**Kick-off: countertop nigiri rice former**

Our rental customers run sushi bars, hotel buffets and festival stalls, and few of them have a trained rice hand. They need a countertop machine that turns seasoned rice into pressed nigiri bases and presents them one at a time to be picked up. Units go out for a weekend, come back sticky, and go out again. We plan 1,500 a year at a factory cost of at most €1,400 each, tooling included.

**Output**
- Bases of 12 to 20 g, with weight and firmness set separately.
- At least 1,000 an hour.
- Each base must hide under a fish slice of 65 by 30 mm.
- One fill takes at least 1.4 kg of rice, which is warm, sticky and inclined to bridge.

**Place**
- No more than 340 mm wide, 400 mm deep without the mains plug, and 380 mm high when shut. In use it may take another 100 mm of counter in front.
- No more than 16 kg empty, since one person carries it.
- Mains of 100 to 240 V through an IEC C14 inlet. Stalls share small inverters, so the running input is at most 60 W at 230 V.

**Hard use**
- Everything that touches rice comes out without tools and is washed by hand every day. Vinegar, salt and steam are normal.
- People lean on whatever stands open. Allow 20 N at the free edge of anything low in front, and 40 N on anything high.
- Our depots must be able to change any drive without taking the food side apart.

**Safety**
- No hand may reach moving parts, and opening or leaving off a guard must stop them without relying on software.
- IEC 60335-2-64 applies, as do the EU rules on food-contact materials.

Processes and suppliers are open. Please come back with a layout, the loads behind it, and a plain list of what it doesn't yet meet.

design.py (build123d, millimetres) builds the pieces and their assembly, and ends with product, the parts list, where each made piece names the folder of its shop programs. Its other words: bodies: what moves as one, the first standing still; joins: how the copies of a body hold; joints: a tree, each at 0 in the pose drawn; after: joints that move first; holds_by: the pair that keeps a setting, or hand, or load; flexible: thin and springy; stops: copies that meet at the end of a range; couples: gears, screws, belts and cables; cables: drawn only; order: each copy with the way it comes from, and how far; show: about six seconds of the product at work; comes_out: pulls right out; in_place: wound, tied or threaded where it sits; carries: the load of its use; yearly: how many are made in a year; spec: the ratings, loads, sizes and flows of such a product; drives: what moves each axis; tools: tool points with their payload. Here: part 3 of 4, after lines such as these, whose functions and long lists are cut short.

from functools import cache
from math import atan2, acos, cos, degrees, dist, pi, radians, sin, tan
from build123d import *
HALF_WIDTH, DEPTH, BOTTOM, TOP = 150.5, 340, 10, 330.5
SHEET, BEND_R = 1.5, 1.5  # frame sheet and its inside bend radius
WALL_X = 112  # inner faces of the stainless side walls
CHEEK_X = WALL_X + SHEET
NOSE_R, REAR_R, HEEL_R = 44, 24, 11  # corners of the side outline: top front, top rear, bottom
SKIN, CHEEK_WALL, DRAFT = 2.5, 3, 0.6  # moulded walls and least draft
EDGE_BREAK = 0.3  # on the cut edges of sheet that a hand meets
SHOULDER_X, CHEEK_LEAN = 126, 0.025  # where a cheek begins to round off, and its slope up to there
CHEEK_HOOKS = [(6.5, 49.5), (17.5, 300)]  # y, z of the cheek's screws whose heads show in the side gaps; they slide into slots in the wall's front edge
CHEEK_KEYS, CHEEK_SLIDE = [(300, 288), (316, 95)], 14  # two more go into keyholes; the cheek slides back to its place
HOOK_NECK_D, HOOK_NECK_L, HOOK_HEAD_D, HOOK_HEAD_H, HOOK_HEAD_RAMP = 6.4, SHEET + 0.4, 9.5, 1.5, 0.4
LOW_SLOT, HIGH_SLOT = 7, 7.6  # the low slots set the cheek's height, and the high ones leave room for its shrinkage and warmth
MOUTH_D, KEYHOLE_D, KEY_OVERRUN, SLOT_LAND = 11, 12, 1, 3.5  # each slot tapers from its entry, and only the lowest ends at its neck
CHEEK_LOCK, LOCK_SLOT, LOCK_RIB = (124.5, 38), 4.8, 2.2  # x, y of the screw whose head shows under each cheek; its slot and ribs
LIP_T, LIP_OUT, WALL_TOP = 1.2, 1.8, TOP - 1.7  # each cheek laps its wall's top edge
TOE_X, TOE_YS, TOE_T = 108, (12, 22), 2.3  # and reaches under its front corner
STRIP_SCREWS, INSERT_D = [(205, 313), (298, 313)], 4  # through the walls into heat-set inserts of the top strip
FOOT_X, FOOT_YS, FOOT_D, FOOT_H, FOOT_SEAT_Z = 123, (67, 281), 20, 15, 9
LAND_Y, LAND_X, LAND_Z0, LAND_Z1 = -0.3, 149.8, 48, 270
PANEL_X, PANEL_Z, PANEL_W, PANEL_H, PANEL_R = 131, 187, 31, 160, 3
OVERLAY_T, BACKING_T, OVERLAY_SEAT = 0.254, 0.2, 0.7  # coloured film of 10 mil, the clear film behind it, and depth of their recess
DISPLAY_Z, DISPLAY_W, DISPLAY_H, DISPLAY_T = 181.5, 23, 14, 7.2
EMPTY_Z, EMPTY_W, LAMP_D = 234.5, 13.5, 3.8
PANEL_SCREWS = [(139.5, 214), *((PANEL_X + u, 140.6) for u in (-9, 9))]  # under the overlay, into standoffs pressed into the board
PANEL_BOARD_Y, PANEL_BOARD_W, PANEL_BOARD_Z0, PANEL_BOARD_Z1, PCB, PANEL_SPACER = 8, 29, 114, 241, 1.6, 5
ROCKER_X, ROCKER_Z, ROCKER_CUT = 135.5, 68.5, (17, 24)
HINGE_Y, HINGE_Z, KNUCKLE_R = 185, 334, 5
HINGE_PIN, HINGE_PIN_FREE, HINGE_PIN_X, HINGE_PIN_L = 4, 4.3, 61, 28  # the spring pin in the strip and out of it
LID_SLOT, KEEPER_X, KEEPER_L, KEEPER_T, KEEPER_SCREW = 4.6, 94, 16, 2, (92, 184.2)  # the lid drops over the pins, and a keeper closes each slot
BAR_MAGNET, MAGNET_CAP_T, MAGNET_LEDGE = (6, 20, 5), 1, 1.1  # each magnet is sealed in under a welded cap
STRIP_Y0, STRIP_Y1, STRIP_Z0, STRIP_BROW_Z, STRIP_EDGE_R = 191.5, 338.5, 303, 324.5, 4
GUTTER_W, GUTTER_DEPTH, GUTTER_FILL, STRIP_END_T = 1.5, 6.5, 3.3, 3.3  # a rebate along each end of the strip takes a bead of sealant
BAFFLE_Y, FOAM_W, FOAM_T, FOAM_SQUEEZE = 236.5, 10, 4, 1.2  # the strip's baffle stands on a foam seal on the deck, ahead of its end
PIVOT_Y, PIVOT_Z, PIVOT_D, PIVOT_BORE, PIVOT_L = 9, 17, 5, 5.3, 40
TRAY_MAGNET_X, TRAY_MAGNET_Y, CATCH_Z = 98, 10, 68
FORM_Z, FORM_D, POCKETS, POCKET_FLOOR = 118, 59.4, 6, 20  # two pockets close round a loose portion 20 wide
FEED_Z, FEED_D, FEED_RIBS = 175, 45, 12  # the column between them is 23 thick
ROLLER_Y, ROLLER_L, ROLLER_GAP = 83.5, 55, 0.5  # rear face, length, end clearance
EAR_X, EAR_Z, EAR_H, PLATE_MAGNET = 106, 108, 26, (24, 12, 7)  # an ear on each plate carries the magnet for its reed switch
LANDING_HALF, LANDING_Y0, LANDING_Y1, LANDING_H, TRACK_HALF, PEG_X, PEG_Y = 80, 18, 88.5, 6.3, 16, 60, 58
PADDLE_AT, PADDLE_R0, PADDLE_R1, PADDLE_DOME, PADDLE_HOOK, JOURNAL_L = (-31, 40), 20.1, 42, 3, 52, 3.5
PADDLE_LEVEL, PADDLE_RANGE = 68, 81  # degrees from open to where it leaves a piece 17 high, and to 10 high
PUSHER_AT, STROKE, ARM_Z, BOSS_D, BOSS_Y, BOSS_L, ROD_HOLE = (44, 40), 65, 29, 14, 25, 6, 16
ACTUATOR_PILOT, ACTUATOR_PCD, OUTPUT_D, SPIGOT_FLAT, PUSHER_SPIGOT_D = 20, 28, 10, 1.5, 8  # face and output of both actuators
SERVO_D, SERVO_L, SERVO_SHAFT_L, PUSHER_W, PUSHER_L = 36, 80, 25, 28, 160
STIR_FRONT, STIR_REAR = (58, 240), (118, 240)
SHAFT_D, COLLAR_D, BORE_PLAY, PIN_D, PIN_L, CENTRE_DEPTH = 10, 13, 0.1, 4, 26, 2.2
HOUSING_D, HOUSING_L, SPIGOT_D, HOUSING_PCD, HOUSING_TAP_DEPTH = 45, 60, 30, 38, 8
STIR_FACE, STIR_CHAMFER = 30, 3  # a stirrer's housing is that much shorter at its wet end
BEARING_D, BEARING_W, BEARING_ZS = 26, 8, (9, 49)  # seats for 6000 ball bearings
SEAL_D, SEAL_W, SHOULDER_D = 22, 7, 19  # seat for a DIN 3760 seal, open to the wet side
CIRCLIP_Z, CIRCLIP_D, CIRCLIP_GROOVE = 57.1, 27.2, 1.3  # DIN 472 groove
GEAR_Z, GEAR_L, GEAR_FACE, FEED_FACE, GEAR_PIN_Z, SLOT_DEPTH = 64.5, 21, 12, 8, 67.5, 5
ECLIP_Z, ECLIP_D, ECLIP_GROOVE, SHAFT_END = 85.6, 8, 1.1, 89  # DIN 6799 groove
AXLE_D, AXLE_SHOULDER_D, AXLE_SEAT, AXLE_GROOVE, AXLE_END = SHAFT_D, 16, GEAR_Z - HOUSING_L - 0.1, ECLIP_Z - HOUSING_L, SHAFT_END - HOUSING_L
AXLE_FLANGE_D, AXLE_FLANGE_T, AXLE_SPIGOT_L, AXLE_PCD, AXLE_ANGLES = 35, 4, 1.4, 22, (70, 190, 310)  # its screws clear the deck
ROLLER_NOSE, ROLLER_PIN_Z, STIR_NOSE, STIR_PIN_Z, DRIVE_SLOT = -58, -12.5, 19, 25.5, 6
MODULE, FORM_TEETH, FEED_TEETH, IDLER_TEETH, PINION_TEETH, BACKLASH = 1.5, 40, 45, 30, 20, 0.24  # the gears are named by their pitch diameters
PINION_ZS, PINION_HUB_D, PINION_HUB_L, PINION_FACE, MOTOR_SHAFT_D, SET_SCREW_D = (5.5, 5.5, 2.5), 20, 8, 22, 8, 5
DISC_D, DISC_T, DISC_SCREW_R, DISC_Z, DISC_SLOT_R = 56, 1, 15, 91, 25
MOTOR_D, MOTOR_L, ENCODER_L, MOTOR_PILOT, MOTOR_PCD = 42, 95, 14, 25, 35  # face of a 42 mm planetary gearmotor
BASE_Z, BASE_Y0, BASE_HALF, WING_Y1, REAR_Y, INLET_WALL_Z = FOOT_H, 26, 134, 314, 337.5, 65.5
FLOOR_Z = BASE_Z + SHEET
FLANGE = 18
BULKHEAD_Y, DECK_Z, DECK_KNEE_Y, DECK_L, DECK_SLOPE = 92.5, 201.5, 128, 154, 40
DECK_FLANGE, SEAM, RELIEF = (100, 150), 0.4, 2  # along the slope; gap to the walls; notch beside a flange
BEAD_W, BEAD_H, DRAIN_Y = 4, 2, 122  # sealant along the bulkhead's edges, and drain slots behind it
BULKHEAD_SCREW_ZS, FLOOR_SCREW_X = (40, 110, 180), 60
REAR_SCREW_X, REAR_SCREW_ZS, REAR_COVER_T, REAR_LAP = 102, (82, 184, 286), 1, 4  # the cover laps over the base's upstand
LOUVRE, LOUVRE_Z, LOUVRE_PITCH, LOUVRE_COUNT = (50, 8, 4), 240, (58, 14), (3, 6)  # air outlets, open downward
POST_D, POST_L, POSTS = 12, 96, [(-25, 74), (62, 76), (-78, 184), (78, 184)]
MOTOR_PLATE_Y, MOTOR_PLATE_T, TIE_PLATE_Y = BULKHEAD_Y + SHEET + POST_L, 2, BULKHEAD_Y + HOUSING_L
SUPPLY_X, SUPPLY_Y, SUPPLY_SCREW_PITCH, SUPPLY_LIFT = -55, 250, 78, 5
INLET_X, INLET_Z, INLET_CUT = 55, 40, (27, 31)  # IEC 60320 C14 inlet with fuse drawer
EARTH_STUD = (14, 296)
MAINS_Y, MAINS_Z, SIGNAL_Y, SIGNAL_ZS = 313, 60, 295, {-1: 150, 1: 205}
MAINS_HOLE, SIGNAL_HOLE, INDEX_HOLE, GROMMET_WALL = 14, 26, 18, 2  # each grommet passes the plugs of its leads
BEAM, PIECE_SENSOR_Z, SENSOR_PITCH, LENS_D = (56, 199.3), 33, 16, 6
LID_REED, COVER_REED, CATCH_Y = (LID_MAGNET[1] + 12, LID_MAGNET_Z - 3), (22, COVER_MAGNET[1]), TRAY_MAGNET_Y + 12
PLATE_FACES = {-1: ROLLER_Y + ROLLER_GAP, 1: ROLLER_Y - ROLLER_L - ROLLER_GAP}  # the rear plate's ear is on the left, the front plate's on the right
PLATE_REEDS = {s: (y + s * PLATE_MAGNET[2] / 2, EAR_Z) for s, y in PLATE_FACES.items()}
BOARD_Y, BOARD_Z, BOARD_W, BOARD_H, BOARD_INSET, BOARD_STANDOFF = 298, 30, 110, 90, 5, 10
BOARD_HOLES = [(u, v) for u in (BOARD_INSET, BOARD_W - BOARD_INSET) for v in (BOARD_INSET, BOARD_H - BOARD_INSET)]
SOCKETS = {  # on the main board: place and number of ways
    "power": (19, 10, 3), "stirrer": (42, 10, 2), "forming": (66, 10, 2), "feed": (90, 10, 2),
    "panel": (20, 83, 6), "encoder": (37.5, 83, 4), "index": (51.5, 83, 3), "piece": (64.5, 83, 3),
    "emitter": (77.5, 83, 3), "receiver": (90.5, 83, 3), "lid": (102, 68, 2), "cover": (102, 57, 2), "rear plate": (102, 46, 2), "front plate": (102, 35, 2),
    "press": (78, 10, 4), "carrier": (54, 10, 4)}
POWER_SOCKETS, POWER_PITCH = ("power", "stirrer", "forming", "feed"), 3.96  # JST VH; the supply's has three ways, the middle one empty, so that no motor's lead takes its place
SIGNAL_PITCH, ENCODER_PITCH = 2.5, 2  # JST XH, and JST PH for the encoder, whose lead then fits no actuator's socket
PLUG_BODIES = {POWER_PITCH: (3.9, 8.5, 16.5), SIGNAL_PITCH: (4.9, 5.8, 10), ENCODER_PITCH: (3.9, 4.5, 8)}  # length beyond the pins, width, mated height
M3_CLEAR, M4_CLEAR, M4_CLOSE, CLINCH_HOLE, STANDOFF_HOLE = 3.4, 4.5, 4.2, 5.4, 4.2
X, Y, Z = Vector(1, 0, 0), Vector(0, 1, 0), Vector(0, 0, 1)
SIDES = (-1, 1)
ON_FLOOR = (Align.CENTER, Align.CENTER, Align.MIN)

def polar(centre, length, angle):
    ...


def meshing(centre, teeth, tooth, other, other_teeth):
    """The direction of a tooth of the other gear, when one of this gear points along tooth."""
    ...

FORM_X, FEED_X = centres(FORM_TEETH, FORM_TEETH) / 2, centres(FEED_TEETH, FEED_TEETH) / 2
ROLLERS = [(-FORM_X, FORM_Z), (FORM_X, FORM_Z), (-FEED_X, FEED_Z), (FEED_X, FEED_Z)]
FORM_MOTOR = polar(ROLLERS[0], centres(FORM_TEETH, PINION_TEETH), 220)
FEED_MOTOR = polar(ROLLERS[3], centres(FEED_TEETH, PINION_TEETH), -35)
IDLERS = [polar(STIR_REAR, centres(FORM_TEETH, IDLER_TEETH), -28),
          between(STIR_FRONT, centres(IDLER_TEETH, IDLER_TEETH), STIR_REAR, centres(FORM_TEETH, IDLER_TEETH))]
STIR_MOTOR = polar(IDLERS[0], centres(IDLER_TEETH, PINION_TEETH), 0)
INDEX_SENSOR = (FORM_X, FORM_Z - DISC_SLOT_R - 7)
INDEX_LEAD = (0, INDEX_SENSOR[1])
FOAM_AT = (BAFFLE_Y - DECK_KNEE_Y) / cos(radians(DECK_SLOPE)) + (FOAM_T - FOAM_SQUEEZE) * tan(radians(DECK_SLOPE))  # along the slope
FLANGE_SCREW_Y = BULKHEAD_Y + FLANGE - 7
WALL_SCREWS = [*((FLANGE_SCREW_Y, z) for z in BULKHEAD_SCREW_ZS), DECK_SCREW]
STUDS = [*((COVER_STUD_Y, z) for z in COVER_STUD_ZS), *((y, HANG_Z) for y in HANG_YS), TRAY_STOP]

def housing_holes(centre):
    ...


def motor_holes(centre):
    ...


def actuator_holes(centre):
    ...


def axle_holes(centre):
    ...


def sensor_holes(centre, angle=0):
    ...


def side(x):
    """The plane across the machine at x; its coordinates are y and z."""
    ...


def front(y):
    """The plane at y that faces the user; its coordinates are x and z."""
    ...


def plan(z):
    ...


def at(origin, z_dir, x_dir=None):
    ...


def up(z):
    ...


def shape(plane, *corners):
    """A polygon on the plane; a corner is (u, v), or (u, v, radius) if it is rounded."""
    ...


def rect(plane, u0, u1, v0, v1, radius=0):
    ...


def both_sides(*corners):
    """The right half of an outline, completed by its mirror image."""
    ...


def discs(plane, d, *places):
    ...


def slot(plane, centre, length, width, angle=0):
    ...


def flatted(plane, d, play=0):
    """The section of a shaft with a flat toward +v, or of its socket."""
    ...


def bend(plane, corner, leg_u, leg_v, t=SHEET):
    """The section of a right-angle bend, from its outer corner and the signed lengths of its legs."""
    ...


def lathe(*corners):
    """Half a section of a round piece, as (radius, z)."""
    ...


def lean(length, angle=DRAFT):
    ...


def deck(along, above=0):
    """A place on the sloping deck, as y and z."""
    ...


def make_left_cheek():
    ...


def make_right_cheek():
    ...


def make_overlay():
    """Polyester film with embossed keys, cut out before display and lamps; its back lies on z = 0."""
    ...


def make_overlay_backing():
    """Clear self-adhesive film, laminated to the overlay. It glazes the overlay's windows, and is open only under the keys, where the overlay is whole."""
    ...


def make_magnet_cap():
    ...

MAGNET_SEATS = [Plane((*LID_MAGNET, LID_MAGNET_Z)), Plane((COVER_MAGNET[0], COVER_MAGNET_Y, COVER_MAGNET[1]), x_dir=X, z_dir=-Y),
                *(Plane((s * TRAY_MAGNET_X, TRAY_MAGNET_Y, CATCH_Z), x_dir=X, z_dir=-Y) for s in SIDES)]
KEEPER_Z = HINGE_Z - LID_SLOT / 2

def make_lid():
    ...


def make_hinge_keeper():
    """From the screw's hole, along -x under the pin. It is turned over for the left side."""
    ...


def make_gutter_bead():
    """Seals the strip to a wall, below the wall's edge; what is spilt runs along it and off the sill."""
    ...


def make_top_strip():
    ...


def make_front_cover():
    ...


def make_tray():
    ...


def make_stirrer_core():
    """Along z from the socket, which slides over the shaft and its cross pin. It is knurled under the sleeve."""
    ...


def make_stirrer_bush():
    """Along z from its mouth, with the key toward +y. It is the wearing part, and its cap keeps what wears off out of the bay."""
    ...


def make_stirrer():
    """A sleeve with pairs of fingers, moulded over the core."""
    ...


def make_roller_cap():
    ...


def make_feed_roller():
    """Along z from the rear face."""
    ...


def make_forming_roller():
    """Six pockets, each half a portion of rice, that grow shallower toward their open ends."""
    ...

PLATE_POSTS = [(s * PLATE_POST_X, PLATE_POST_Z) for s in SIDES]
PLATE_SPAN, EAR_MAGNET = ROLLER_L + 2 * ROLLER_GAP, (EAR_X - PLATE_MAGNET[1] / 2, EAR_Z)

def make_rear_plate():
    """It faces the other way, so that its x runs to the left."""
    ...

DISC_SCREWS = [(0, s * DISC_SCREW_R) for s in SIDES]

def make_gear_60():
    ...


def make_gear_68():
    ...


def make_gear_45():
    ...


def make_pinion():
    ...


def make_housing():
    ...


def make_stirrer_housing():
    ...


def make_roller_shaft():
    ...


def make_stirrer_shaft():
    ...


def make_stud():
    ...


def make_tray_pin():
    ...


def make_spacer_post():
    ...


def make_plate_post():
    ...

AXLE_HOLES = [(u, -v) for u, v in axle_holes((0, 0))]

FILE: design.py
def make_idler_axle():
    """A spigot locates it in the wall, and a wide flange spreads the tooth load over the sheet."""
    r, shoulder, flange, seat, groove, end = AXLE_D / 2, AXLE_SHOULDER_D / 2, AXLE_FLANGE_D / 2, AXLE_SEAT, AXLE_GROOVE, AXLE_END
    with BuildPart() as axle:
        revolve(lathe((0, -AXLE_SPIGOT_L), (r - 0.3, -AXLE_SPIGOT_L), (r, 0.3 - AXLE_SPIGOT_L), (r, 0), (flange - 0.3, 0), (flange, 0.3), (flange, AXLE_FLANGE_T - 0.3), (flange - 0.3, AXLE_FLANGE_T),
                      (shoulder, AXLE_FLANGE_T), (shoulder, seat), (r, seat), (r, groove), (ECLIP_D / 2, groove), (ECLIP_D / 2, groove + ECLIP_GROOVE),
                      (r, groove + ECLIP_GROOVE), (r, end - 0.6), (r - 0.6, end), (0, end)), Axis.Z)
        extrude(discs(Plane.XY, 3, *AXLE_HOLES), amount=AXLE_FLANGE_T, mode=Mode.SUBTRACT)  # M3
    return axle.part


def make_index_disc():
    with BuildPart() as disc:
        with BuildSketch():
            Circle(DISC_D / 2)
            Circle(SHAFT_D / 2 + 1, mode=Mode.SUBTRACT)
            with PolarLocations(DISC_D / 2, POCKETS, start_angle=30):
                SlotOverall(DISC_D - 2 * DISC_SLOT_R + 7, 2, mode=Mode.SUBTRACT)
            with Locations(*DISC_SCREWS):
                Circle(1.55, mode=Mode.SUBTRACT)
        extrude(amount=DISC_T)
    return disc.part


# ---- Stainless frame behind the walls' edges
FEET = [(s * FOOT_X, y) for s in SIDES for y in FOOT_YS]
CHEEK_LOCKS = [(s * CHEEK_LOCK[0], CHEEK_LOCK[1]) for s in SIDES]
FLOOR_SCREWS = [(s * FLOOR_SCREW_X, FLANGE_SCREW_Y) for s in SIDES]
SUPPLY_SCREWS = [(SUPPLY_X, SUPPLY_Y + s * SUPPLY_SCREW_PITCH / 2) for s in SIDES]
REAR_SCREWS = [(s * REAR_SCREW_X, z) for s in SIDES for z in REAR_SCREW_ZS]
BOARD_SCREWS = [(BOARD_Y - u, BOARD_Z + v) for u, v in BOARD_HOLES]

def keyhole(plane, place, entry, overrun):
    """It tapers from where the screw's head goes in, or the neck comes in from the wall's edge, to a slot."""
    y, z = place
    half, start = (HIGH_SLOT if z > TOP / 2 else LOW_SLOT) / 2, y - CHEEK_SLIDE
    end = y + HOOK_NECK_D / 2 + 0.1 + overrun - half
    with BuildSketch(plane) as sketch:
        with BuildLine():
            upper, lower = [[(start, z + s * entry / 2), (y - SLOT_LAND, z + s * half), (end, z + s * half)] for s in SIDES]
            Polyline(*upper)
            Polyline(*lower)
            ThreePointArc(upper[0], (start - entry / 2, z), lower[0])
            ThreePointArc(upper[2], (end + half, z), lower[2])
        make_face()
    return sketch.sketch


def side_wall(s, broken):
    """The wall on that side, with a flange outward for the feet and one inward for the rear cover. Its outline is broken on both faces, by brushing the flat blank."""
    x, y0, z0, z1, toe = s * WALL_X, 1, BOTTOM + 1, WALL_TOP, BOTTOM + TOE_T + 0.4
    sill, reach, flange_y, flange_z = FLOOR_Z + 5, SHEET + BEND_R, (BASE_Y0 + 3, WING_Y1 - 3), (INLET_WALL_Z + 6, STRIP_Z0 - 7)
    with BuildPart() as wall:
        outline = shape(side(x), (y0, toe, HEEL_R - 2), (BASE_Y0 - 0.5, toe), (BASE_Y0 - 0.5, sill, 1), (flange_y[0], sill, 1), (flange_y[0], FLOOR_Z + reach),
                        (flange_y[1], FLOOR_Z + reach), (flange_y[1], sill, 1), (WING_Y1 + 0.5, sill, 1), (WING_Y1 + 0.5, z0), (REAR_Y, z0, HEEL_R - 2),
                        (REAR_Y, flange_z[0] - 3), (REAR_Y - 5, flange_z[0] - 3, 1), (REAR_Y - 5, flange_z[0], 1), (REAR_Y - reach, flange_z[0]),
                        (REAR_Y - reach, flange_z[1]), (REAR_Y - 5, flange_z[1], 1), (REAR_Y - 5, flange_z[1] + 3, 1), (REAR_Y, flange_z[1] + 3),
                        (REAR_Y, z1, REAR_R - 2), (y0, z1, NOSE_R - 1))
        extrude(outline, amount=s * SHEET)
        if broken:
            chamfer(wall.faces().filter_by(Axis.X).edges(), EDGE_BREAK)
        extrude(bend(front(flange_y[0]), (x, FLOOR_Z), s * (BASE_HALF - WALL_X), reach + 1), amount=flange_y[0] - flange_y[1])
        extrude(bend(plan(flange_z[0]), (s * CHEEK_X, REAR_Y), -s * (FLANGE + 1), -reach - 1), amount=flange_z[1] - flange_z[0])
        extrude(discs(plan(FLOOR_Z), CLINCH_HOLE, *[p for p in FEET + CHEEK_LOCKS if p[0] * s > 0]), amount=SHEET, mode=Mode.SUBTRACT)
        extrude(discs(front(REAR_Y), CLINCH_HOLE, *[p for p in REAR_SCREWS if p[0] * s > 0]), amount=SHEET, mode=Mode.SUBTRACT)
        for d, places in ((M4_CLEAR, WALL_SCREWS), (LENS_D + 0.3, [BEAM]), (SIGNAL_HOLE, [(SIGNAL_Y, SIGNAL_ZS[s])]),
                          (M3_CLEAR, [*STUDS, *STRIP_SCREWS, (PIVOT_Y, PIVOT_Z), *sensor_holes(BEAM), *sensor_holes((CATCH_Y, CATCH_Z)), *sensor_holes(PLATE_REEDS[s], 90)])):
            extrude(discs(side(x), d, *places), amount=s * SHEET, mode=Mode.SUBTRACT)
        for k, place in enumerate(CHEEK_HOOKS + CHEEK_KEYS):
            extrude(keyhole(side(x), place, MOUTH_D if place in CHEEK_HOOKS else KEYHOLE_D, KEY_OVERRUN * bool(k)), amount=SHEET, dir=s * X, mode=Mode.SUBTRACT)
    return wall.part


def make_left_wall(broken=True):
    with BuildPart() as wall:
        add(side_wall(-1, broken))
        for d, places in ((SPIGOT_D + 0.2, [STIR_FRONT, STIR_REAR]), (MOTOR_PILOT + 0.2, [STIR_MOTOR]), (AXLE_D + 0.2, IDLERS), (M4_CLEAR, motor_holes(STIR_MOTOR)),
                          (M3_CLEAR, housing_holes(STIR_FRONT) + housing_holes(STIR_REAR) + axle_holes(IDLERS[0]) + axle_holes(IDLERS[1]) + sensor_holes(COVER_REED, 90))):
            extrude(discs(side(-WALL_X), d, *places), amount=-SHEET, mode=Mode.SUBTRACT)
    return wall.part


def make_right_wall(broken=True):
    with BuildPart() as wall:
        add(side_wall(1, broken))
        for d, places in ((STANDOFF_HOLE, BOARD_SCREWS), (MAINS_HOLE, [(MAINS_Y, MAINS_Z)]), (M3_CLEAR, sensor_holes(LID_REED, 90))):
            extrude(discs(side(WALL_X), d, *places), amount=SHEET, mode=Mode.SUBTRACT)
    return wall.part


def make_base():
    half, y1 = WALL_X - 0.5, REAR_Y
    with BuildPart() as base:
        extrude(shape(plan(BASE_Z), *both_sides((BASE_HALF, BASE_Y0, 3), (BASE_HALF, WING_Y1, 3), (half, WING_Y1), (half, y1 - 5))), amount=SHEET)
        extrude(bend(side(0), (y1, BASE_Z), -6, INLET_WALL_Z - BASE_Z), amount=half, both=True)
        for d, places in ((M4_CLEAR, FEET + FLOOR_SCREWS + CHEEK_LOCKS), (M3_CLEAR, SUPPLY_SCREWS), (4, [EARTH_STUD]), (4.2, [(s * PEG_X, PEG_Y) for s in SIDES])):
            extrude(discs(plan(BASE_Z), d, *places), amount=SHEET, mode=Mode.SUBTRACT)
        with BuildSketch(plan(BASE_Z)):  # air inlets between supply and board
            with Locations((48, SUPPLY_Y - 12)), GridLocations(8, 42, 8, 2):
                SlotOverall(34, 3, rotation=90)
        extrude(amount=SHEET, mode=Mode.SUBTRACT)
        with BuildSketch(plan(BASE_Z)):  # two staggered rows of drains, which nothing passes on its way to the supply
            for y, count in ((DRAIN_Y, 5), (DRAIN_Y + 8, 4)):
                with Locations((0, y)), GridLocations(46, 1, count, 1):
                    SlotOverall(36, 3)
        extrude(amount=SHEET, mode=Mode.SUBTRACT)
        with BuildSketch(front(y1)):
            with Locations((INLET_X, INLET_Z)):
                Rectangle(INLET_CUT[0] + 0.2, INLET_CUT[1] + 0.2)
        extrude(amount=SHEET, mode=Mode.SUBTRACT)
    return base.part


@cache
def make_bulkhead():
    """Parts the rice from the drive: upright behind the rollers, then back and up under the hopper."""
    half, reach, y0 = WALL_X - SHEET - BEND_R, SHEET + BEND_R, BULKHEAD_Y
    knee, knee_under = (DECK_KNEE_Y, DECK_Z), (DECK_KNEE_Y + lean(SHEET, DECK_SLOPE / 2), DECK_Z - SHEET)
    end = polar(knee, DECK_L, DECK_SLOPE)
    slope = Plane((0, *knee), x_dir=X, z_dir=(0, -sin(radians(DECK_SLOPE)), cos(radians(DECK_SLOPE))))
    upright = (FLOOR_Z + 8, DECK_Z - 10)
    with BuildPart() as bulkhead:
        extrude(shape(side(0), (y0, FLOOR_Z, reach), (y0 + FLANGE, FLOOR_Z), (y0 + FLANGE, FLOOR_Z + SHEET), (y0 + SHEET, FLOOR_Z + SHEET, BEND_R), (y0 + SHEET, DECK_Z - SHEET, BEND_R),
                      (*knee_under, reach), polar(end, SHEET, DECK_SLOPE - 90), end, (*knee, BEND_R), (y0, DECK_Z, reach)), amount=WALL_X - SEAM, both=True)
        for s in SIDES:
            extrude(rect(side(s * half), y0, y0 + FLANGE, FLOOR_Z, upright[1]), amount=s * reach, mode=Mode.SUBTRACT)
            extrude(rect(side(s * half), y0, y0 + reach + RELIEF, upright[1], DECK_Z), amount=s * reach, mode=Mode.SUBTRACT)
            extrude(rect(slope, s * half, s * WALL_X, DECK_FLANGE[0] - RELIEF, DECK_L + 1), amount=2 * SHEET, both=True, mode=Mode.SUBTRACT)
            extrude(bend(plan(upright[0]), (s * WALL_X, y0), -s * (reach + 1), FLANGE), amount=upright[1] - upright[0])
            section = Plane(slope.from_local_coords((0, DECK_FLANGE[0], 0)), x_dir=X, z_dir=-slope.y_dir)
            extrude(bend(section, (s * WALL_X, 0), -s * (reach + 1), -FLANGE), amount=DECK_FLANGE[0] - DECK_FLANGE[1])
            extrude(discs(side(s * WALL_X), CLINCH_HOLE, *WALL_SCREWS), amount=-s * SHEET, mode=Mode.SUBTRACT)
        extrude(discs(plan(FLOOR_Z), CLINCH_HOLE, *FLOOR_SCREWS), amount=SHEET, mode=Mode.SUBTRACT)
        piece_sensor = (0, PIECE_SENSOR_Z)
        for d, places in ((SPIGOT_D + 0.2, ROLLERS), (M4_CLOSE, POSTS + PLATE_POSTS), (LENS_D + 0.3, [piece_sensor]), (ACTUATOR_PILOT + 0.2, [PADDLE_AT, PUSHER_AT]),
                          (M3_CLEAR, [p for c in ROLLERS for p in housing_holes(c)] + sensor_holes(piece_sensor) + actuator_holes(PADDLE_AT) + actuator_holes(PUSHER_AT))):
            extrude(discs(front(y0), d, *places), amount=-SHEET, mode=Mode.SUBTRACT)
    return bulkhead.part


def seam_outline(plane, above, below, end):
    """A band along the bulkhead's wet face, from the floor up the deck."""
    reach, knee = SHEET + BEND_R, tan(radians(DECK_SLOPE / 2))
    front_edge, back_edge = [[(BULKHEAD_Y - out, FLOOR_Z), (BULKHEAD_Y - out, DECK_Z + out, reach + out), (DECK_KNEE_Y - out * knee, DECK_Z + out), deck(end, out)] for out in (above, -below)]
    return shape(plane, *front_edge, *reversed(back_edge))


def make_sealant():
    """Fills the bulkhead's seams and corner notches along the floor and both walls; housings, actuators, sensors and the mains inlet are bedded in it too."""
    with BuildPart() as bead:  # drawn square instead of tooled to a cove, and without the bedding
        extrude(rect(side(0), BULKHEAD_Y - BEAD_H, BULKHEAD_Y + SHEET / 2, FLOOR_Z, FLOOR_Z + BEAD_W), amount=WALL_X, both=True)
        for s in SIDES:
            extrude(seam_outline(side(s * WALL_X), BEAD_H, 0, FOAM_AT - FOAM_W / 2), amount=-s * BEAD_W)
            extrude(seam_outline(side(s * WALL_X), 0, 1, DECK_FLANGE[1]), amount=-s * (SHEET + BEND_R))
        add(make_bulkhead(), mode=Mode.SUBTRACT)
    return bead.part


def make_tie_plate():
    """Joins the rear ends of the four roller housings and leans on the motor's posts, so that the tooth loads don't bend the bulkhead."""
    (left, low), (right, _), _, (x, z) = POSTS
    top, waist = FEED_Z + HOUSING_D / 2 + 1, FORM_X + HOUSING_D / 2 + 3
    with BuildPart() as plate:
        with BuildSketch():
            add(shape(Plane.XY, (left - 9, low - 11, 10), (right + 12, low - 11, 10), (right + 12, FORM_Z, 20), (x + 11, z - 10, 10), (x + 11, top, 10), (-x - 11, top, 10), (-x - 11, z - 10, 10), (-waist, FORM_Z - 10, 20)))
            add(rect(Plane.XY, left + 13, right - 13, low - 3, FORM_Z - 29, 6), mode=Mode.SUBTRACT)
            for d, places in ((SPIGOT_D + 0.2, ROLLERS), (POST_D + 0.2, POSTS), (M3_CLEAR, [p for c in ROLLERS for p in housing_holes(c)])):
                add(discs(Plane.XY, d, *places), mode=Mode.SUBTRACT)
        extrude(amount=SHEET)
    return plate.part


def make_motor_plate():
    """With its motors it draws straight out through the rear opening, clear of the main board, and lays the gears open."""
    (_, low), (right, _), (left, high), _ = POSTS
    wing, step = FEED_MOTOR[0] + 19, BOARD_Z + BOARD_H + 5
    with BuildPart() as plate:
        with BuildSketch():
            add(shape(Plane.XY, (left - 9, low - 8, 8), (right + 10, low - 8, 8), (right + 10, step, 4), (wing, step, 8), (wing, high + 8, 8), (left - 9, high + 8, 8)))
            add(rect(Plane.XY, -66, 45, FORM_Z - 4, high - 10, 8), mode=Mode.SUBTRACT)  # to see and grease the mesh
            for d, places in ((MOTOR_PILOT + 0.2, [FORM_MOTOR, FEED_MOTOR]), (M4_CLOSE, POSTS), (M4_CLEAR, motor_holes(FORM_MOTOR) + motor_holes(FEED_MOTOR)),
                              (M3_CLEAR, sensor_holes(INDEX_SENSOR)), (INDEX_HOLE, [INDEX_LEAD])):
                add(discs(Plane.XY, d, *places), mode=Mode.SUBTRACT)
        extrude(amount=MOTOR_PLATE_T)
    return plate.part


REAR_COVER_EDGES = (0.5 - WALL_X, WALL_X - 0.5, INLET_WALL_Z - REAR_LAP, STRIP_Z0 - 0.5)


def make_rear_cover():
    """Its outer face is uppermost. It goes up under the strip's lip, and lies over the base's upstand."""
    length, width, height = LOUVRE
    with BuildPart() as hood:
        extrude(shape(side(0), (-width / 2, 0), (width / 2, 0), (-width / 2, height)), amount=length / 2, both=True)
        extrude(shape(front(0), *both_sides((length / 2, 0), (length / 2 - height, height))), amount=width, both=True, mode=Mode.INTERSECT)
    with BuildPart() as cover:
        with BuildSketch():
            add(rect(Plane.XY, *REAR_COVER_EDGES))
            add(discs(Plane.XY, M4_CLEAR, *REAR_SCREWS), mode=Mode.SUBTRACT)
        extrude(amount=REAR_COVER_T)
        chamfer(cover.faces().sort_by(Axis.Z)[-1].outer_wire().edges(), EDGE_BREAK)
        for z, mode in ((REAR_COVER_T, Mode.ADD), (0, Mode.SUBTRACT)):
            with Locations((0, LOUVRE_Z, z)), GridLocations(*LOUVRE_PITCH, *LOUVRE_COUNT):
                add(hood.part, mode=mode)
    return cover.part


def make_main_board():
    with BuildPart() as board:
        extrude(rect(Plane.XY, 0, BOARD_W, 0, BOARD_H, 2), amount=PCB)
        extrude(discs(Plane.XY, 3.2, *BOARD_HOLES), amount=PCB, mode=Mode.SUBTRACT)
        extrude(discs(Plane.XY, 1.7, *[(u + (k - (ways - 1) / 2) * POWER_PITCH, v) for u, v, ways in map(SOCKETS.get, POWER_SOCKETS) for k in range(ways)]), amount=PCB, mode=Mode.SUBTRACT)
    return board.part


def make_display_board():
    """Its x and y are those of the panel, from the overlay's middle."""
    with BuildPart() as board:
        extrude(rect(Plane.XY, -PANEL_BOARD_W / 2, PANEL_BOARD_W / 2, PANEL_BOARD_Z0 - PANEL_Z, PANEL_BOARD_Z1 - PANEL_Z, 2), amount=PCB)
        extrude(discs(Plane.XY, STANDOFF_HOLE, *[(x - PANEL_X, z - PANEL_Z) for x, z in PANEL_SCREWS]), amount=PCB, mode=Mode.SUBTRACT)
    return board.part


# ---- Bought parts, to their catalogue sizes
def pan_screw(d, length, head_d, head_h, point=0, ramp=0):
    """Cross-recessed; a tapping screw has a point, and a wafer head a bevel under its rim."""
    rim = [(head_d / 2 - 2 * ramp, 0), (head_d / 2, ramp)] if ramp else [(head_d / 2, 0)]
    tip = [(0, -length), (0.1 * d, -length), (d / 2, point - length)] if point else [(0, -length), (0.38 * d, -length), (d / 2, 0.12 * d - length)]
    with BuildPart() as screw:
        revolve(lathe(*tip, (d / 2, 0), *rim, (head_d / 2, head_h, head_h * 0.55), (0, head_h)), Axis.Z)
        with BuildSketch(plan(head_h)):
            Rectangle(d, d / 4)
            Rectangle(d / 4, d)
        extrude(amount=-head_h * 0.55, mode=Mode.SUBTRACT)
    return screw.part


def make_countersunk_screw():
    with BuildPart() as screw:
        revolve(lathe((0, -10), (1.2, -10), (1.5, -9.7), (1.5, -1.86), (3.36, 0), (0, 0)), Axis.Z)
        with BuildSketch():
            RegularPolygon(1, 6, major_radius=False)
        extrude(amount=-1.2, mode=Mode.SUBTRACT)
    return screw.part


def make_set_screw():
    with BuildPart() as screw:
        revolve(lathe((0, -6), (1.9, -6), (SET_SCREW_D / 2, -5.4), (SET_SCREW_D / 2, 0), (0, 0)), Axis.Z)
        with BuildSketch():
            RegularPolygon(1.25, 6, major_radius=False)
        extrude(amount=-2.3, mode=Mode.SUBTRACT)
    return screw.part


def ring(*corners):
    with BuildPart() as part:
        revolve(lathe(*corners), Axis.Z)
    return part.part


def tube(bore, d, length):
    return ring((bore / 2, 0), (d / 2, 0), (d / 2, length), (bore / 2, length))


def dowel(d, length, edge):
    return ring((0, 0), (d / 2 - edge, 0), (d / 2, edge), (d / 2, length - edge), (d / 2 - edge, length), (0, length))


def grommet(hole, sheet):
    r, bore = hole / 2, hole / 2 - GROMMET_WALL
    return ring((bore, -2.5), (r + 2, -2.5, 1), (r + 2, 0), (r, 0), (r, sheet), (r + 0.7, sheet), (r - 0.5, sheet + 2.5), (bore, sheet + 2.5))


def make_deck_seal():
    with BuildPart() as foam:
        extrude(shape(side(0), *[deck(FOAM_AT + s * FOAM_W / 2, above) for s, above in ((-1, 0), (1, 0), (1, FOAM_T), (-1, FOAM_T))]), amount=WALL_X, both=True)
    return foam.part


def hex_nut(d, across_flats, height):
    with BuildPart() as nut:
        with BuildSketch():
            RegularPolygon(across_flats / 2, 6, major_radius=False)
            Circle(d / 2, mode=Mode.SUBTRACT)
        extrude(amount=height)
    return nut.part


def make_bar_magnet():
    with BuildPart() as bar:
        Box(*BAR_MAGNET, align=ON_FLOOR)
        chamfer(bar.edges(), 0.2)
    return bar.part


def make_ring_terminal():
    with BuildPart() as terminal:
        with BuildSketch():
            Circle(4)
            Rectangle(16, 4, align=(Align.MIN, Align.CENTER))
            Circle(2.15, mode=Mode.SUBTRACT)
        extrude(amount=0.8)
        extrude(discs(side(9), 5.5, (0, 2.75)), amount=9)
    return terminal.part


def make_e_clip():
    """Open toward +x."""
    with BuildPart() as clip:
        with BuildSketch():
            Circle(8)
            Circle(ECLIP_D / 2, mode=Mode.SUBTRACT)
            Polygon((0, -3.3), (3, -3.3), (9, -4.5), (9, 4.5), (3, 3.3), (0, 3.3), align=None, mode=Mode.SUBTRACT)
        extrude(amount=1)
    return clip.part


def make_circlip():
    with BuildPart() as clip:
        with BuildSketch():
            Circle(CIRCLIP_D / 2)
            Circle(CIRCLIP_D / 2 - 2.4, mode=Mode.SUBTRACT)
            with Locations(*[polar((0, 0), 11.3, s * 25) for s in SIDES]):
                Circle(2.2)
                Circle(1, mode=Mode.SUBTRACT)
            Rectangle(20, 6, align=(Align.MIN, Align.CENTER), mode=Mode.SUBTRACT)
        extrude(amount=1.2)
    return clip.part


def make_gearmotor(encoder=False):
    """The mounting face is z = 0, and the shaft points along +z."""
    r, end = MOTOR_D / 2, MOTOR_L + encoder * ENCODER_L
    with BuildPart() as motor:
        revolve(lathe((0, -8), (MOTOR_SHAFT_D / 2 + 0.03, -8), (MOTOR_SHAFT_D / 2 + 0.03, 2), (MOTOR_PILOT / 2 - 0.4, 2), (MOTOR_PILOT / 2, 1.6), (MOTOR_PILOT / 2, 0), (r, 0), (r, -42), (r - 1.5, -42),
                      (r - 1.5, -MOTOR_L + 4), (r - 2.5, -MOTOR_L + 4), (r - 2.5, -end, 2), (0, -end)), Axis.Z)
        extrude(discs(Plane.XY, 4, *motor_holes((0, 0))), amount=-8, mode=Mode.SUBTRACT)
    return motor.part


def make_motor_shaft():
    r = MOTOR_SHAFT_D / 2 - 0.01
    with BuildPart() as output:
        revolve(lathe((0, -8), (r, -8), (r, 24.5), (r - 0.5, 25), (0, 25)), Axis.Z)
        extrude(rect(plan(4), 3, 5, -5, 5), amount=21, mode=Mode.SUBTRACT)
    return output.part


def actuator_case(outline, length, bore_depth):
    """The mounting face is z = 0, and the output points along +z."""
    with BuildPart() as case:
        extrude(outline, amount=-length)
        revolve(lathe((0, 0), (ACTUATOR_PILOT / 2, 0), (ACTUATOR_PILOT / 2, SHEET), (ACTUATOR_PILOT / 2 - 0.5, 2), (0, 2)), Axis.Z)
        extrude(discs(plan(2), OUTPUT_D + 0.06, (0, 0)), amount=-2 - bore_depth, mode=Mode.SUBTRACT)
        extrude(discs(Plane.XY, 3, *actuator_holes((0, 0))), amount=-6, mode=Mode.SUBTRACT)
    return case.part


def make_press_servo():
    return actuator_case(discs(Plane.XY, SERVO_D, (0, 0)), SERVO_L, 15)


def make_press_servo_shaft():
    r = OUTPUT_D / 2
    with BuildPart() as output:
        revolve(lathe((0, -15), (r, -15), (r, SERVO_SHAFT_L - 0.5), (r - 0.5, SERVO_SHAFT_L), (0, SERVO_SHAFT_L)), Axis.Z)
        extrude(rect(plan(6), -r, r, r - SPIGOT_FLAT, r), amount=SERVO_SHAFT_L, mode=Mode.SUBTRACT)
    return output.part


PUSHER_GUIDE, PUSHER_NUT = 30, 14  # the rod's bearing, and the square nut that keeps it from turning and ends its stroke
ROD_L, ROD_THREAD = BULKHEAD_Y + SHEET - BOSS_Y, 11


def make_carrier_cylinder():
    half, way = PUSHER_W / 2, PUSHER_NUT / 2 + 0.05
    with BuildPart() as case:
        add(actuator_case(rect(Plane.XY, -half, half, -half, half, 2), PUSHER_L, PUSHER_GUIDE))
        extrude(rect(plan(-PUSHER_GUIDE), -way, way, -way, way), amount=-STROKE - PUSHER_NUT, mode=Mode.SUBTRACT)
    return case.part


def make_carrier_rod():
    """Drawn in. It ends in a flatted spigot for the carrier, and M5 for its nut."""
    r, half, tail, tip = OUTPUT_D / 2, PUSHER_NUT / 2, -PUSHER_GUIDE - STROKE, ROD_L + BOSS_L + ROD_THREAD
    with BuildPart() as rod:
        revolve(lathe((0, tail), (r, tail), (r, ROD_L), (2.5, ROD_L), (2.5, tip - 0.6), (1.9, tip), (0, tip)), Axis.Z)
        extrude(flatted(plan(ROD_L), PUSHER_SPIGOT_D), amount=BOSS_L - 1)
        extrude(rect(plan(tail), -half, half, -half, half), amount=-PUSHER_NUT)
    return rod.part


def sensor(length, width, height, lens=0):
    """A block whose face z = 0 has two M3 inserts; its lens looks through the sheet."""
    with BuildPart() as block:
        extrude(rect(Plane.XY, -length / 2, length / 2, -width / 2, width / 2, 2), amount=height)
        extrude(discs(Plane.XY, 3, *sensor_holes((0, 0))), amount=6, mode=Mode.SUBTRACT)
        if lens:
            extrude(discs(Plane.XY, LENS_D, (0, 0)), amount=-lens)
    return block.part


def make_index_sensor():
    """A slotted photo-interrupter whose fork points along +y."""
    gap_z = MOTOR_PLATE_Y - BULKHEAD_Y - DISC_Z - DISC_T / 2
    with BuildPart() as fork:
        add(sensor(24, 6.4, 10.5))
        extrude(rect(Plane.XY, -3, 3, 0, 10), amount=10.5)
        extrude(rect(plan(gap_z), -4, 4, 3.2, 11), amount=2.4, both=True, mode=Mode.SUBTRACT)
    return fork.part


def snap_body(w, h, depth, panel):
    """The body of a snap-in part behind the panel's face z = 0, with a barb at each end."""
    with BuildPart() as body:
        extrude(rect(Plane.XY, -w / 2, w / 2, -h / 2, h / 2), amount=-depth)
        for s in SIDES:
            extrude(shape(side(0), (s * (h / 2 - 0.5), -panel), (s * (h / 2 + 0.6), -panel), (s * (h / 2 - 0.5), -panel - 8)), amount=3, both=True)
    return body.part


def make_rocker():
    with BuildPart() as rocker:
        extrude(rect(Plane.XY, -10, 10, -14, 14, 1), amount=3)
        chamfer(rocker.faces().sort_by(Axis.Z)[-1].edges(), 0.6)
        extrude(rect(plan(3), -6.7, 6.7, -9.7, 9.7), amount=-1.5, mode=Mode.SUBTRACT)
        with BuildSketch(side(0)):
            with BuildLine():
                Polyline((9.3, 3.2), (9.3, 1), (-9.3, 1), (-7.6, 7.2))
                ThreePointArc((-7.6, 7.2), (0.8, 4.2), (9.3, 3.2))
            make_face()
        extrude(amount=6.3, both=True)
        add(snap_body(ROCKER_CUT[0] - 0.2, ROCKER_CUT[1] - 0.2, 17, CHEEK_WALL))
        with Locations((0, 0, -17)), GridLocations(8, 12, 2, 2):
            Box(4.8, 0.8, 7, align=(Align.CENTER, Align.CENTER, Align.MAX))
    return rocker.part


def make_inlet():
    with BuildPart() as inlet:
        extrude(rect(Plane.XY, -15.5, 15.5, -17.5, 17.5, 2), amount=2.5)
        add(snap_body(*INLET_CUT, 20, SHEET + 0.05))
        extrude(shape(plan(2.5), *both_sides((12, -3), (12, 9), (7.5, 13.5))), amount=-17, mode=Mode.SUBTRACT)
        extrude(rect(plan(2.5), -11, 11, -14, -6, 1), amount=0.8)  # fuse drawer
        with Locations((-7, 3, -14.5), (7, 3, -14.5), (0, 7, -14.5)):
            Box(2, 4, 13, align=ON_FLOOR)
        with Locations((-7, -4, -20), (7, -4, -20), (0, 8, -20)):
            Box(4.8, 0.8, 7, align=(Align.CENTER, Align.CENTER, Align.MAX))
    return inlet.part


def make_power_supply():
    with BuildPart() as supply:  # the terminal strip is at the rear
        extrude(rect(Plane.XY, -48.5, 48.5, -64.5, 64.5), amount=30)
        extrude(rect(plan(30), -48.5, 47, 50, 64.5), amount=-22, mode=Mode.SUBTRACT)
        extrude(rect(plan(8), -26, 42, 51, 63), amount=12)
        with BuildSketch(plan(30)):
            with Locations((0, -8)), GridLocations(10, 34, 8, 3):
                SlotOverall(28, 4, rotation=90)
        extrude(amount=-0.6, mode=Mode.SUBTRACT)
        extrude(discs(Plane.XY, 3, *[(0, s * SUPPLY_SCREW_PITCH / 2) for s in SIDES]), amount=6, mode=Mode.SUBTRACT)
    return supply.part


def socket_pitch(name):
    return POWER_PITCH if name in POWER_SOCKETS else ENCODER_PITCH if name == "encoder" else SIGNAL_PITCH


def make_plug(ways, pitch=SIGNAL_PITCH):
    """A keyed header with its plug in it."""
    ends, width, height = PLUG_BODIES[pitch]
    length = (ways - 1) * pitch + ends
    with BuildPart() as plug:
        Box(length, width, height * 0.7, align=ON_FLOOR)
        Box(length - 1.4, width - 1.4, height, align=ON_FLOOR)
        extrude(rect(plan(2), -1, 1, width / 2 - 0.7, width / 2), amount=height, mode=Mode.SUBTRACT)
    return plug.part


def make_display():
    """Three digits of 0.36 inch."""
    with BuildPart() as display:
        Box(22.5, 14, DISPLAY_T, align=ON_FLOOR)
        with BuildSketch(plan(DISPLAY_T)):
            with GridLocations(7.5, 1, 3, 1):
                with GridLocations(1, 4.2, 1, 3):
                    SlotOverall(3.2, 0.8)
                with GridLocations(4.2, 4.2, 2, 2):
                    SlotOverall(3.4, 0.8, rotation=90)
        extrude(amount=-0.2, mode=Mode.SUBTRACT)
    return display.part


def make_lamp(length):
    with BuildPart() as lamp:
        if length > LAMP_D:
            extrude(slot(Plane.XY, (0, 0), length - 0.3, LAMP_D - 0.3), amount=DISPLAY_T)
        else:
            Cylinder(LAMP_D / 2 - 0.15, DISPLAY_T, align=ON_FLOOR)
        fillet(lamp.faces().sort_by(Axis.Z)[-1].edges(), 0.6)
    return lamp.part


def make_cable_clip():
    """A self-adhesive saddle; the cables run along y."""
    with BuildPart() as clip:
        extrude(rect(Plane.XY, -11, 11, -7, 7, 2), amount=1.5)
        extrude(rect(front(0), -10, 10, 1, 15, (0, 0, 3, 3)), amount=2.5, both=True)
        extrude(rect(front(0), -8.6, 8.6, 1.5, 13.6, (0, 0, 1.6, 1.6)), amount=2.5, both=True, mode=Mode.SUBTRACT)
    return clip.part


# ---- Where everything sits
def on_wall(s, place, outside, out=True, x_dir=Y):
    """On the inner or outer face of the wall on that side, with z pointing out of the machine or into it."""
    return at((s * (CHEEK_X if outside else WALL_X), *place), s * X if out else -s * X, x_dir)


def on_front(y, place, way, x_dir=X):
    return at((place[0], y, place[1]), way, x_dir)


def across(angle):
    return Vector(cos(radians(angle)), 0, sin(radians(angle)))


def lengthwise(angle):
    return Vector(0, cos(radians(angle)), sin(radians(angle)))


# Timing: the direction of one tooth of each gear
REAR_TOOTH = -90 / FORM_TEETH
IDLER_TOOTH = [meshing(STIR_REAR, FORM_TEETH, REAR_TOOTH, c, IDLER_TEETH) for c in IDLERS]
FRONT_TOOTH = meshing(IDLERS[1], IDLER_TEETH, IDLER_TOOTH[1], STIR_FRONT, IDLER_TEETH)
PINION_TOOTH = [meshing(ROLLERS[0], FORM_TEETH, -90 / FORM_TEETH, FORM_MOTOR, PINION_TEETH), meshing(ROLLERS[3], FEED_TEETH, 180 - 90 / FEED_TEETH, FEED_MOTOR, PINION_TEETH),
                meshing(IDLERS[0], IDLER_TEETH, IDLER_TOOTH[0], STIR_MOTOR, PINION_TEETH)]

STIR_HOUSING_X, MOTOR_Y = HOUSING_L - CHEEK_X, MOTOR_PLATE_Y + MOTOR_PLATE_T
STIR_SPINS = [(STIR_REAR, 0), (STIR_FRONT, FRONT_TOOTH + 90 / IDLER_TEETH)]
HOUSINGS = [*(on_front(BULKHEAD_Y, c, Y) for c in ROLLERS), *(at((STIR_HOUSING_X, *c), -X, Y) for c, _ in STIR_SPINS)]
FACES = [0] * len(ROLLERS) + [STIR_FACE] * len(STIR_SPINS)
SHAFTS = [*HOUSINGS[:3], HOUSINGS[3] * Rot(0, 0, 180), *(at((STIR_HOUSING_X, *c), -X, lengthwise(a)) for c, a in STIR_SPINS)]  # the feed gears have an odd number of teeth
IDLER_SEATS = [at((STIR_HOUSING_X, *c), -X, lengthwise(a + 90 / IDLER_TEETH)) for c, a in zip(IDLERS, IDLER_TOOTH)]
MOTORS = [on_front(MOTOR_Y, FORM_MOTOR, -Y), on_front(MOTOR_Y, FEED_MOTOR, -Y), on_wall(-1, STIR_MOTOR, False)]
OUTPUTS = [on_front(MOTOR_Y, FORM_MOTOR, -Y, across(PINION_TOOTH[0])), on_front(MOTOR_Y, FEED_MOTOR, -Y, across(PINION_TOOTH[1])), on_wall(-1, STIR_MOTOR, False, x_dir=lengthwise(PINION_TOOTH[2]))]
BOARD_X = CHEEK_X - BOARD_STANDOFF
MAIN_BOARD = at((BOARD_X, BOARD_Y, BOARD_Z), -X, -Y)

SENSORS = [(-1, BEAM, 0), (1, BEAM, 0), (1, LID_REED, 90), (-1, COVER_REED, 90)]
KEEPERS = [at((s * KEEPER_SCREW[0], KEEPER_SCREW[1], KEEPER_Z - KEEPER_T / 2), s * Z, s * X) * up(-KEEPER_T / 2) for s in SIDES]
CLIP_Y = 235
CLIPS = [(-1, CLIP_Y, SIGNAL_ZS[-1]), (-1, 160, SIGNAL_ZS[-1]), (1, CLIP_Y, SIGNAL_ZS[1]), (1, CLIP_Y, MAINS_Z)]
FLOOR_CLIP = (9, 172)
SERVO, PUSHER = on_front(BULKHEAD_Y + SHEET, PADDLE_AT, -Y), on_front(BULKHEAD_Y + SHEET, PUSHER_AT, -Y)
PADDLE_TURN = Rot(0, 0, PADDLE_LEVEL)
EARS = [on_front(PLATE_FACES[s], (s * EAR_MAGNET[0], EAR_Z), s * Y, Z) for s in SIDES]
LOCK_SEAT_Z = BOTTOM + (CHEEK_LOCK[0] - 4 - CHEEK_X) * CHEEK_LEAN


def socket_places(ways, pitch=SIGNAL_PITCH):
    return [MAIN_BOARD * Pos(u, v, PCB) for name, (u, v, n) in SOCKETS.items() if n == ways and socket_pitch(name) == pitch]


if __name__ == "__main__":
    screw_m3x5, screw_m3x6, screw_m3x8, screw_m3x10 = [pan_screw(3, length, 5.6, 2.4) for length in (5, 6, 8, 10)]
    screw_m4x6, screw_m4x8, screw_m4x10, screw_m4x12 = [pan_screw(4, length, 8, 3.1) for length in (6, 8, 10, 12)]
    cheek_screw, disc_screw, keeper_screw = pan_screw(4, 14, HOOK_HEAD_D, HOOK_HEAD_H, 1, HOOK_HEAD_RAMP), pan_screw(2.9, 9.5, 5.5, 2.41, 2.32), pan_screw(2.2, 6.5, 4.2, 1.83, 1.76)
    clinch_nut = ring((2, -0.9), (2.7, -0.9), (2.7, 0), (3.95, 0), (3.95, 2), (2, 2))
    knurled_nut = ring((2.5, 0), (5, 0), (5, 7.5), (10, 7.5, 0.5), (10, 11.5, 0.5), (2.5, 11.5))
    foot = ring((2.25, FOOT_H), (2.25, FOOT_SEAT_Z), (4.6, FOOT_SEAT_Z), (4.6, 0), (FOOT_D / 2 - 1, 0, 1.2), (FOOT_D / 2, FOOT_H))
    seal = ring((5, SEAL_W), (11, SEAL_W), (11, 0), (9.8, 0), (9.8, 5.6), (6.4, 5.6), (6.4, 2), (5, 2))  # rim and lip drawn as fitted, without their oversize
    signal_grommet, insert, supply_spacer = grommet(SIGNAL_HOLE, SHEET), ring((1.5, -4), (2, -4), (2, 0), (1.5, 0)), tube(3.2, 12, SUPPLY_LIFT)
    inner_ring = ring((5, 0), (7.55, 0), (7.55, 2.5), (6.9, 2.5), (6.9, 5.5), (7.55, 5.5), (7.55, BEARING_W), (5, BEARING_W))
    outer_ring = ring((7.85, 0), (13, 0), (13, BEARING_W), (7.85, BEARING_W), (7.85, 5.47), (6.92, 5.47), (6.92, 2.53), (7.85, 2.53))  # with its balls and shields
    bar_magnet, magnet_cap, roller_cap, keeper = make_bar_magnet(), make_magnet_cap(), make_roller_cap(), make_hinge_keeper()
    cross_pin = dowel(PIN_D, PIN_L, 0.3)  # without the three ridges that grip its hole
    hinge_pin = ring((1.2, 0), (1.7, 0), (HINGE_PIN / 2, 1.1), (HINGE_PIN / 2, 21), (HINGE_PIN_FREE / 2, 22), (HINGE_PIN_FREE / 2, HINGE_PIN_L - 1.1), (1.7, HINGE_PIN_L), (1.2, HINGE_PIN_L))
    board_standoff = tube(3, STANDOFF_HOLE, BOARD_STANDOFF)
    panel_spacer = ring((1.5, -1.5), (STANDOFF_HOLE / 2, -1.5), (STANDOFF_HOLE / 2, 0), (2.8, 0), (2.8, PANEL_SPACER), (1.5, PANEL_SPACER))
    beam_sensor, reed_switch, plate_magnet, catch = sensor(24, 10, 8, SHEET), sensor(24, 12, 7), sensor(*PLATE_MAGNET), sensor(24, 14, 20)
    stirrer_bush, gutter_bead = make_stirrer_bush(), make_gutter_bead()
    roller_housing, stirrer_housing, roller_shaft, stirrer_shaft = make_housing(), make_stirrer_housing(), make_roller_shaft(), make_stirrer_shaft()
    circlip, e_clip = make_circlip(), make_e_clip()
    gear_60, gear_68, gear_45, pinion, idler_axle = make_gear_60(), make_gear_68(), make_gear_45(), make_pinion(), make_idler_axle()
    forming_roller, feed_roller, stirrer, stirrer_core = make_forming_roller(), make_feed_roller(), make_stirrer(), make_stirrer_core()
    stud, tray_pin, spacer_post, plate_post = make_stud(), make_tray_pin(), make_spacer_post(), make_plate_post()
    motor_shaft, set_screw, panel_screw, terminal, clip = make_motor_shaft(), make_set_screw(), make_countersunk_screw(), make_ring_terminal(), make_cable_clip()
    power_plug, plug_2, plug_3, plug_4, plug_6, lamp = make_plug(2, POWER_PITCH), make_plug(2), make_plug(3), make_plug(4), make_plug(6), make_lamp(LAMP_D)

    assembly = Compound(children=[
        Location() * make_base(),  # Base-1
        Location() * make_bulkhead(),  # Bulkhead-1
        Location() * make_left_wall(),  # Left wall-1
        Location() * make_right_wall(),  # Right wall-1
        on_front(REAR_Y, (0, 0), Y, -X) * make_rear_cover(),  # Rear cover-1
        Location() * make_left_cheek(),  # Left cheek-1
        Location() * make_right_cheek(),  # Right cheek-1
        Location() * make_top_strip(),  # Top strip-1
        Location() * make_lid(),  # Lid-1
        Location() * make_front_cover(),  # Front cover-1
        Location() * make_tray(),  # Tray-1
        on_front(LAND_Y + OVERLAY_SEAT - BACKING_T, (PANEL_X, PANEL_Z), -Y) * make_overlay(),  # Overlay-1
        on_front(LAND_Y + OVERLAY_SEAT, (PANEL_X, PANEL_Z), -Y) * make_overlay_backing(),  # Overlay backing-1
        Location() * make_sealant(),  # Sealant-1
        Location() * make_deck_seal(),  # Deck seal-1
        *[Pos(s * (WALL_X - GUTTER_W / 2), 0, 0) * gutter_bead for s in SIDES],  # Gutter bead
        *[Pos(*p) * foot for p in FEET],  # Foot
        *[at((*p, FOOT_SEAT_Z), -Z) * screw_m4x12 for p in FEET],  # Foot screw
        *[Pos(*p, FLOOR_Z + SHEET) * clinch_nut for p in FEET],  # Foot nut
        *[at((*p, BASE_Z), -Z) * screw_m4x6 for p in FLOOR_SCREWS],  # Floor screw
        *[Pos(*p, FLOOR_Z + SHEET) * clinch_nut for p in FLOOR_SCREWS],  # Floor nut
        *[on_wall(s, p, True) * screw_m4x6 for s in SIDES for p in WALL_SCREWS],  # Wall screw
        *[on_wall(s, p, False, False) * up(SHEET) * clinch_nut for s in SIDES for p in WALL_SCREWS],  # Wall nut
        *[on_front(REAR_Y + REAR_COVER_T, p, Y) * screw_m4x6 for p in REAR_SCREWS],  # Rear screw
        *[on_front(REAR_Y - SHEET, p, -Y) * clinch_nut for p in REAR_SCREWS],  # Rear nut
        *[on_wall(s, p, True, False) * up(HOOK_NECK_L) * cheek_screw for s in SIDES for p in CHEEK_HOOKS + CHEEK_KEYS],  # Cheek screw
        *[at((*p, LOCK_SEAT_Z), -Z) * screw_m4x10 for p in CHEEK_LOCKS],  # Cheek lock screw
        *[Pos(*p, FLOOR_Z + SHEET) * clinch_nut for p in CHEEK_LOCKS],  # Cheek lock nut
        *[on_wall(s, p, False) * insert for s in SIDES for p in STRIP_SCREWS],  # Strip insert
        *[on_wall(s, p, True) * screw_m3x6 for s in SIDES for p in STRIP_SCREWS],  # Strip screw
        *[on_wall(s, p, False, False) * stud for s in SIDES for p in STUDS],  # Stud
        *[on_wall(s, p, True) * screw_m3x6 for s in SIDES for p in STUDS],  # Stud screw
        *[on_wall(s, (PIVOT_Y, PIVOT_Z), False, False) * tray_pin for s in SIDES],  # Tray pin
        *[on_wall(s, (PIVOT_Y, PIVOT_Z), True) * screw_m3x6 for s in SIDES],  # Pivot screw
        *[at((s * HINGE_PIN_X, HINGE_Y, HINGE_Z), s * X) * hinge_pin for s in SIDES],  # Hinge pin
        *[place * keeper for place in KEEPERS],  # Hinge keeper
        *[at((s * KEEPER_SCREW[0], KEEPER_SCREW[1], KEEPER_Z - KEEPER_T), -Z) * keeper_screw for s in SIDES],  # Keeper screw
        *[seat.location * up(MAGNET_CAP_T) * bar_magnet for seat in MAGNET_SEATS[2:]],  # Tray magnet
        *[on_wall(s, (CATCH_Y, CATCH_Z), False, False) * catch for s in SIDES],  # Magnetic catch
        *[on_wall(s, p, True) * screw_m3x6 for s in SIDES for p in sensor_holes((CATCH_Y, CATCH_Z))],  # Catch screw
        MAGNET_SEATS[0].location * up(MAGNET_CAP_T) * bar_magnet,  # Lid magnet-1
        MAGNET_SEATS[1].location * up(MAGNET_CAP_T) * bar_magnet,  # Interlock magnet-1
        *[seat.location * magnet_cap for seat in MAGNET_SEATS],  # Magnet cap

        *[place * roller_housing for place in HOUSINGS[:4]],  # Bearing housing
        *[place * stirrer_housing for place in HOUSINGS[4:]],  # Stirrer housing
        *[place * up(face) * seal for place, face in zip(HOUSINGS, FACES)],  # Shaft seal
        *[place * up(z) * outer_ring for place, face in zip(HOUSINGS, FACES) for z in (face + BEARING_ZS[0], BEARING_ZS[1])],  # Bearing outer ring
        *[place * up(z) * inner_ring for place, face in zip(HOUSINGS, FACES) for z in (face + BEARING_ZS[0], BEARING_ZS[1])],  # Bearing inner ring
        *[place * up(CIRCLIP_Z) * circlip for place in HOUSINGS],  # Circlip
        *[on_front(BULKHEAD_Y, p, -Y) * screw_m3x8 for c in ROLLERS for p in housing_holes(c)],  # Housing screw
        *[on_wall(-1, p, True) * screw_m3x8 for c, _ in STIR_SPINS for p in housing_holes(c)],  # Housing screw
        on_front(TIE_PLATE_Y, (0, 0), -Y) * make_tie_plate(),  # Tie plate-1
        *[on_front(TIE_PLATE_Y, p, Y) * screw_m3x8 for c in ROLLERS for p in housing_holes(c)],  # Housing screw
        *[place * roller_shaft for place in SHAFTS[:4]],  # Roller shaft
        *[place * stirrer_shaft for place in SHAFTS[4:]],  # Stirrer shaft
        *[place * at((-PIN_L / 2, 0, z), X) * cross_pin for k, place in enumerate(SHAFTS) for z in (ROLLER_PIN_Z if k < 4 else STIR_PIN_Z, GEAR_PIN_Z)],  # Cross pin
        *[SHAFTS[k] * up(GEAR_Z) * gear_60 for k in (0, 1, 4)],  # Gear 60
        *[SHAFTS[k] * up(GEAR_Z) * gear_68 for k in (2, 3)],  # Gear 68
        *[place * up(GEAR_Z) * gear_45 for place in [SHAFTS[5], *IDLER_SEATS]],  # Gear 45
        *[place * up(ECLIP_Z) * e_clip for place in SHAFTS + IDLER_SEATS],  # E-clip
        *[on_wall(-1, c, True) * idler_axle for c in IDLERS],  # Idler axle
        *[on_wall(-1, p, False, False) * screw_m3x5 for c in IDLERS for p in axle_holes(c)],  # Axle screw
        SHAFTS[1] * up(DISC_Z) * make_index_disc(),  # Index disc-1
        *[SHAFTS[1] * Pos(*p, DISC_Z + DISC_T) * disc_screw for p in DISC_SCREWS],  # Disc screw
        *[on_front(BULKHEAD_Y + SHEET, p, Y) * spacer_post for p in POSTS],  # Spacer post
        *[on_front(y, p, way) * screw_m4x10 for y, way in ((BULKHEAD_Y, -Y), (MOTOR_Y, Y)) for p in POSTS],  # Post screw
        on_front(MOTOR_Y, (0, 0), -Y) * make_motor_plate(),  # Motor plate-1
        MOTORS[0] * make_gearmotor(),  # Forming gearmotor-1
        MOTORS[1] * make_gearmotor(encoder=True),  # Feed gearmotor-1
        MOTORS[2] * make_gearmotor(),  # Stirrer gearmotor-1
        OUTPUTS[0] * motor_shaft,  # Forming motor shaft-1
        OUTPUTS[1] * motor_shaft,  # Feed motor shaft-1
        OUTPUTS[2] * motor_shaft,  # Stirrer motor shaft-1
        *[place * Pos(*p, t) * screw_m4x8 for place, t in zip(MOTORS, (MOTOR_PLATE_T, MOTOR_PLATE_T, SHEET)) for p in motor_holes((0, 0))],  # Motor screw
        *[place * up(z) * pinion for place, z in zip(OUTPUTS, PINION_ZS)],  # Pinion
        *[place * at((9, 0, z + PINION_HUB_L / 2), X) * set_screw for place, z in zip(OUTPUTS, PINION_ZS)],  # Set screw
        SERVO * make_press_servo(),  # Press servo-1
        SERVO * PADDLE_TURN * make_press_servo_shaft(),  # Press servo shaft-1
        PUSHER * make_carrier_cylinder(),  # Carrier cylinder-1
        PUSHER * make_carrier_rod(),  # Carrier rod-1
        *[place * Pos(*p, SHEET) * screw_m3x6 for place in (SERVO, PUSHER) for p in actuator_holes((0, 0))],  # Actuator screw

        *[on_front(BULKHEAD_Y, p, -Y) * plate_post for p in PLATE_POSTS],  # Plate post
        *[on_front(BULKHEAD_Y + SHEET, p, Y) * screw_m4x10 for p in PLATE_POSTS],  # Plate post screw
        on_front(PLATE_FACES[-1], (0, 0), Y, -X) * make_rear_plate(),  # Rear roller plate-1
        *[on_front(ROLLER_Y, c, -Y) * forming_roller for c in ROLLERS[:2]],  # Forming roller
        *[on_front(ROLLER_Y, c, -Y) * feed_roller for c in ROLLERS[2:]],  # Feed roller
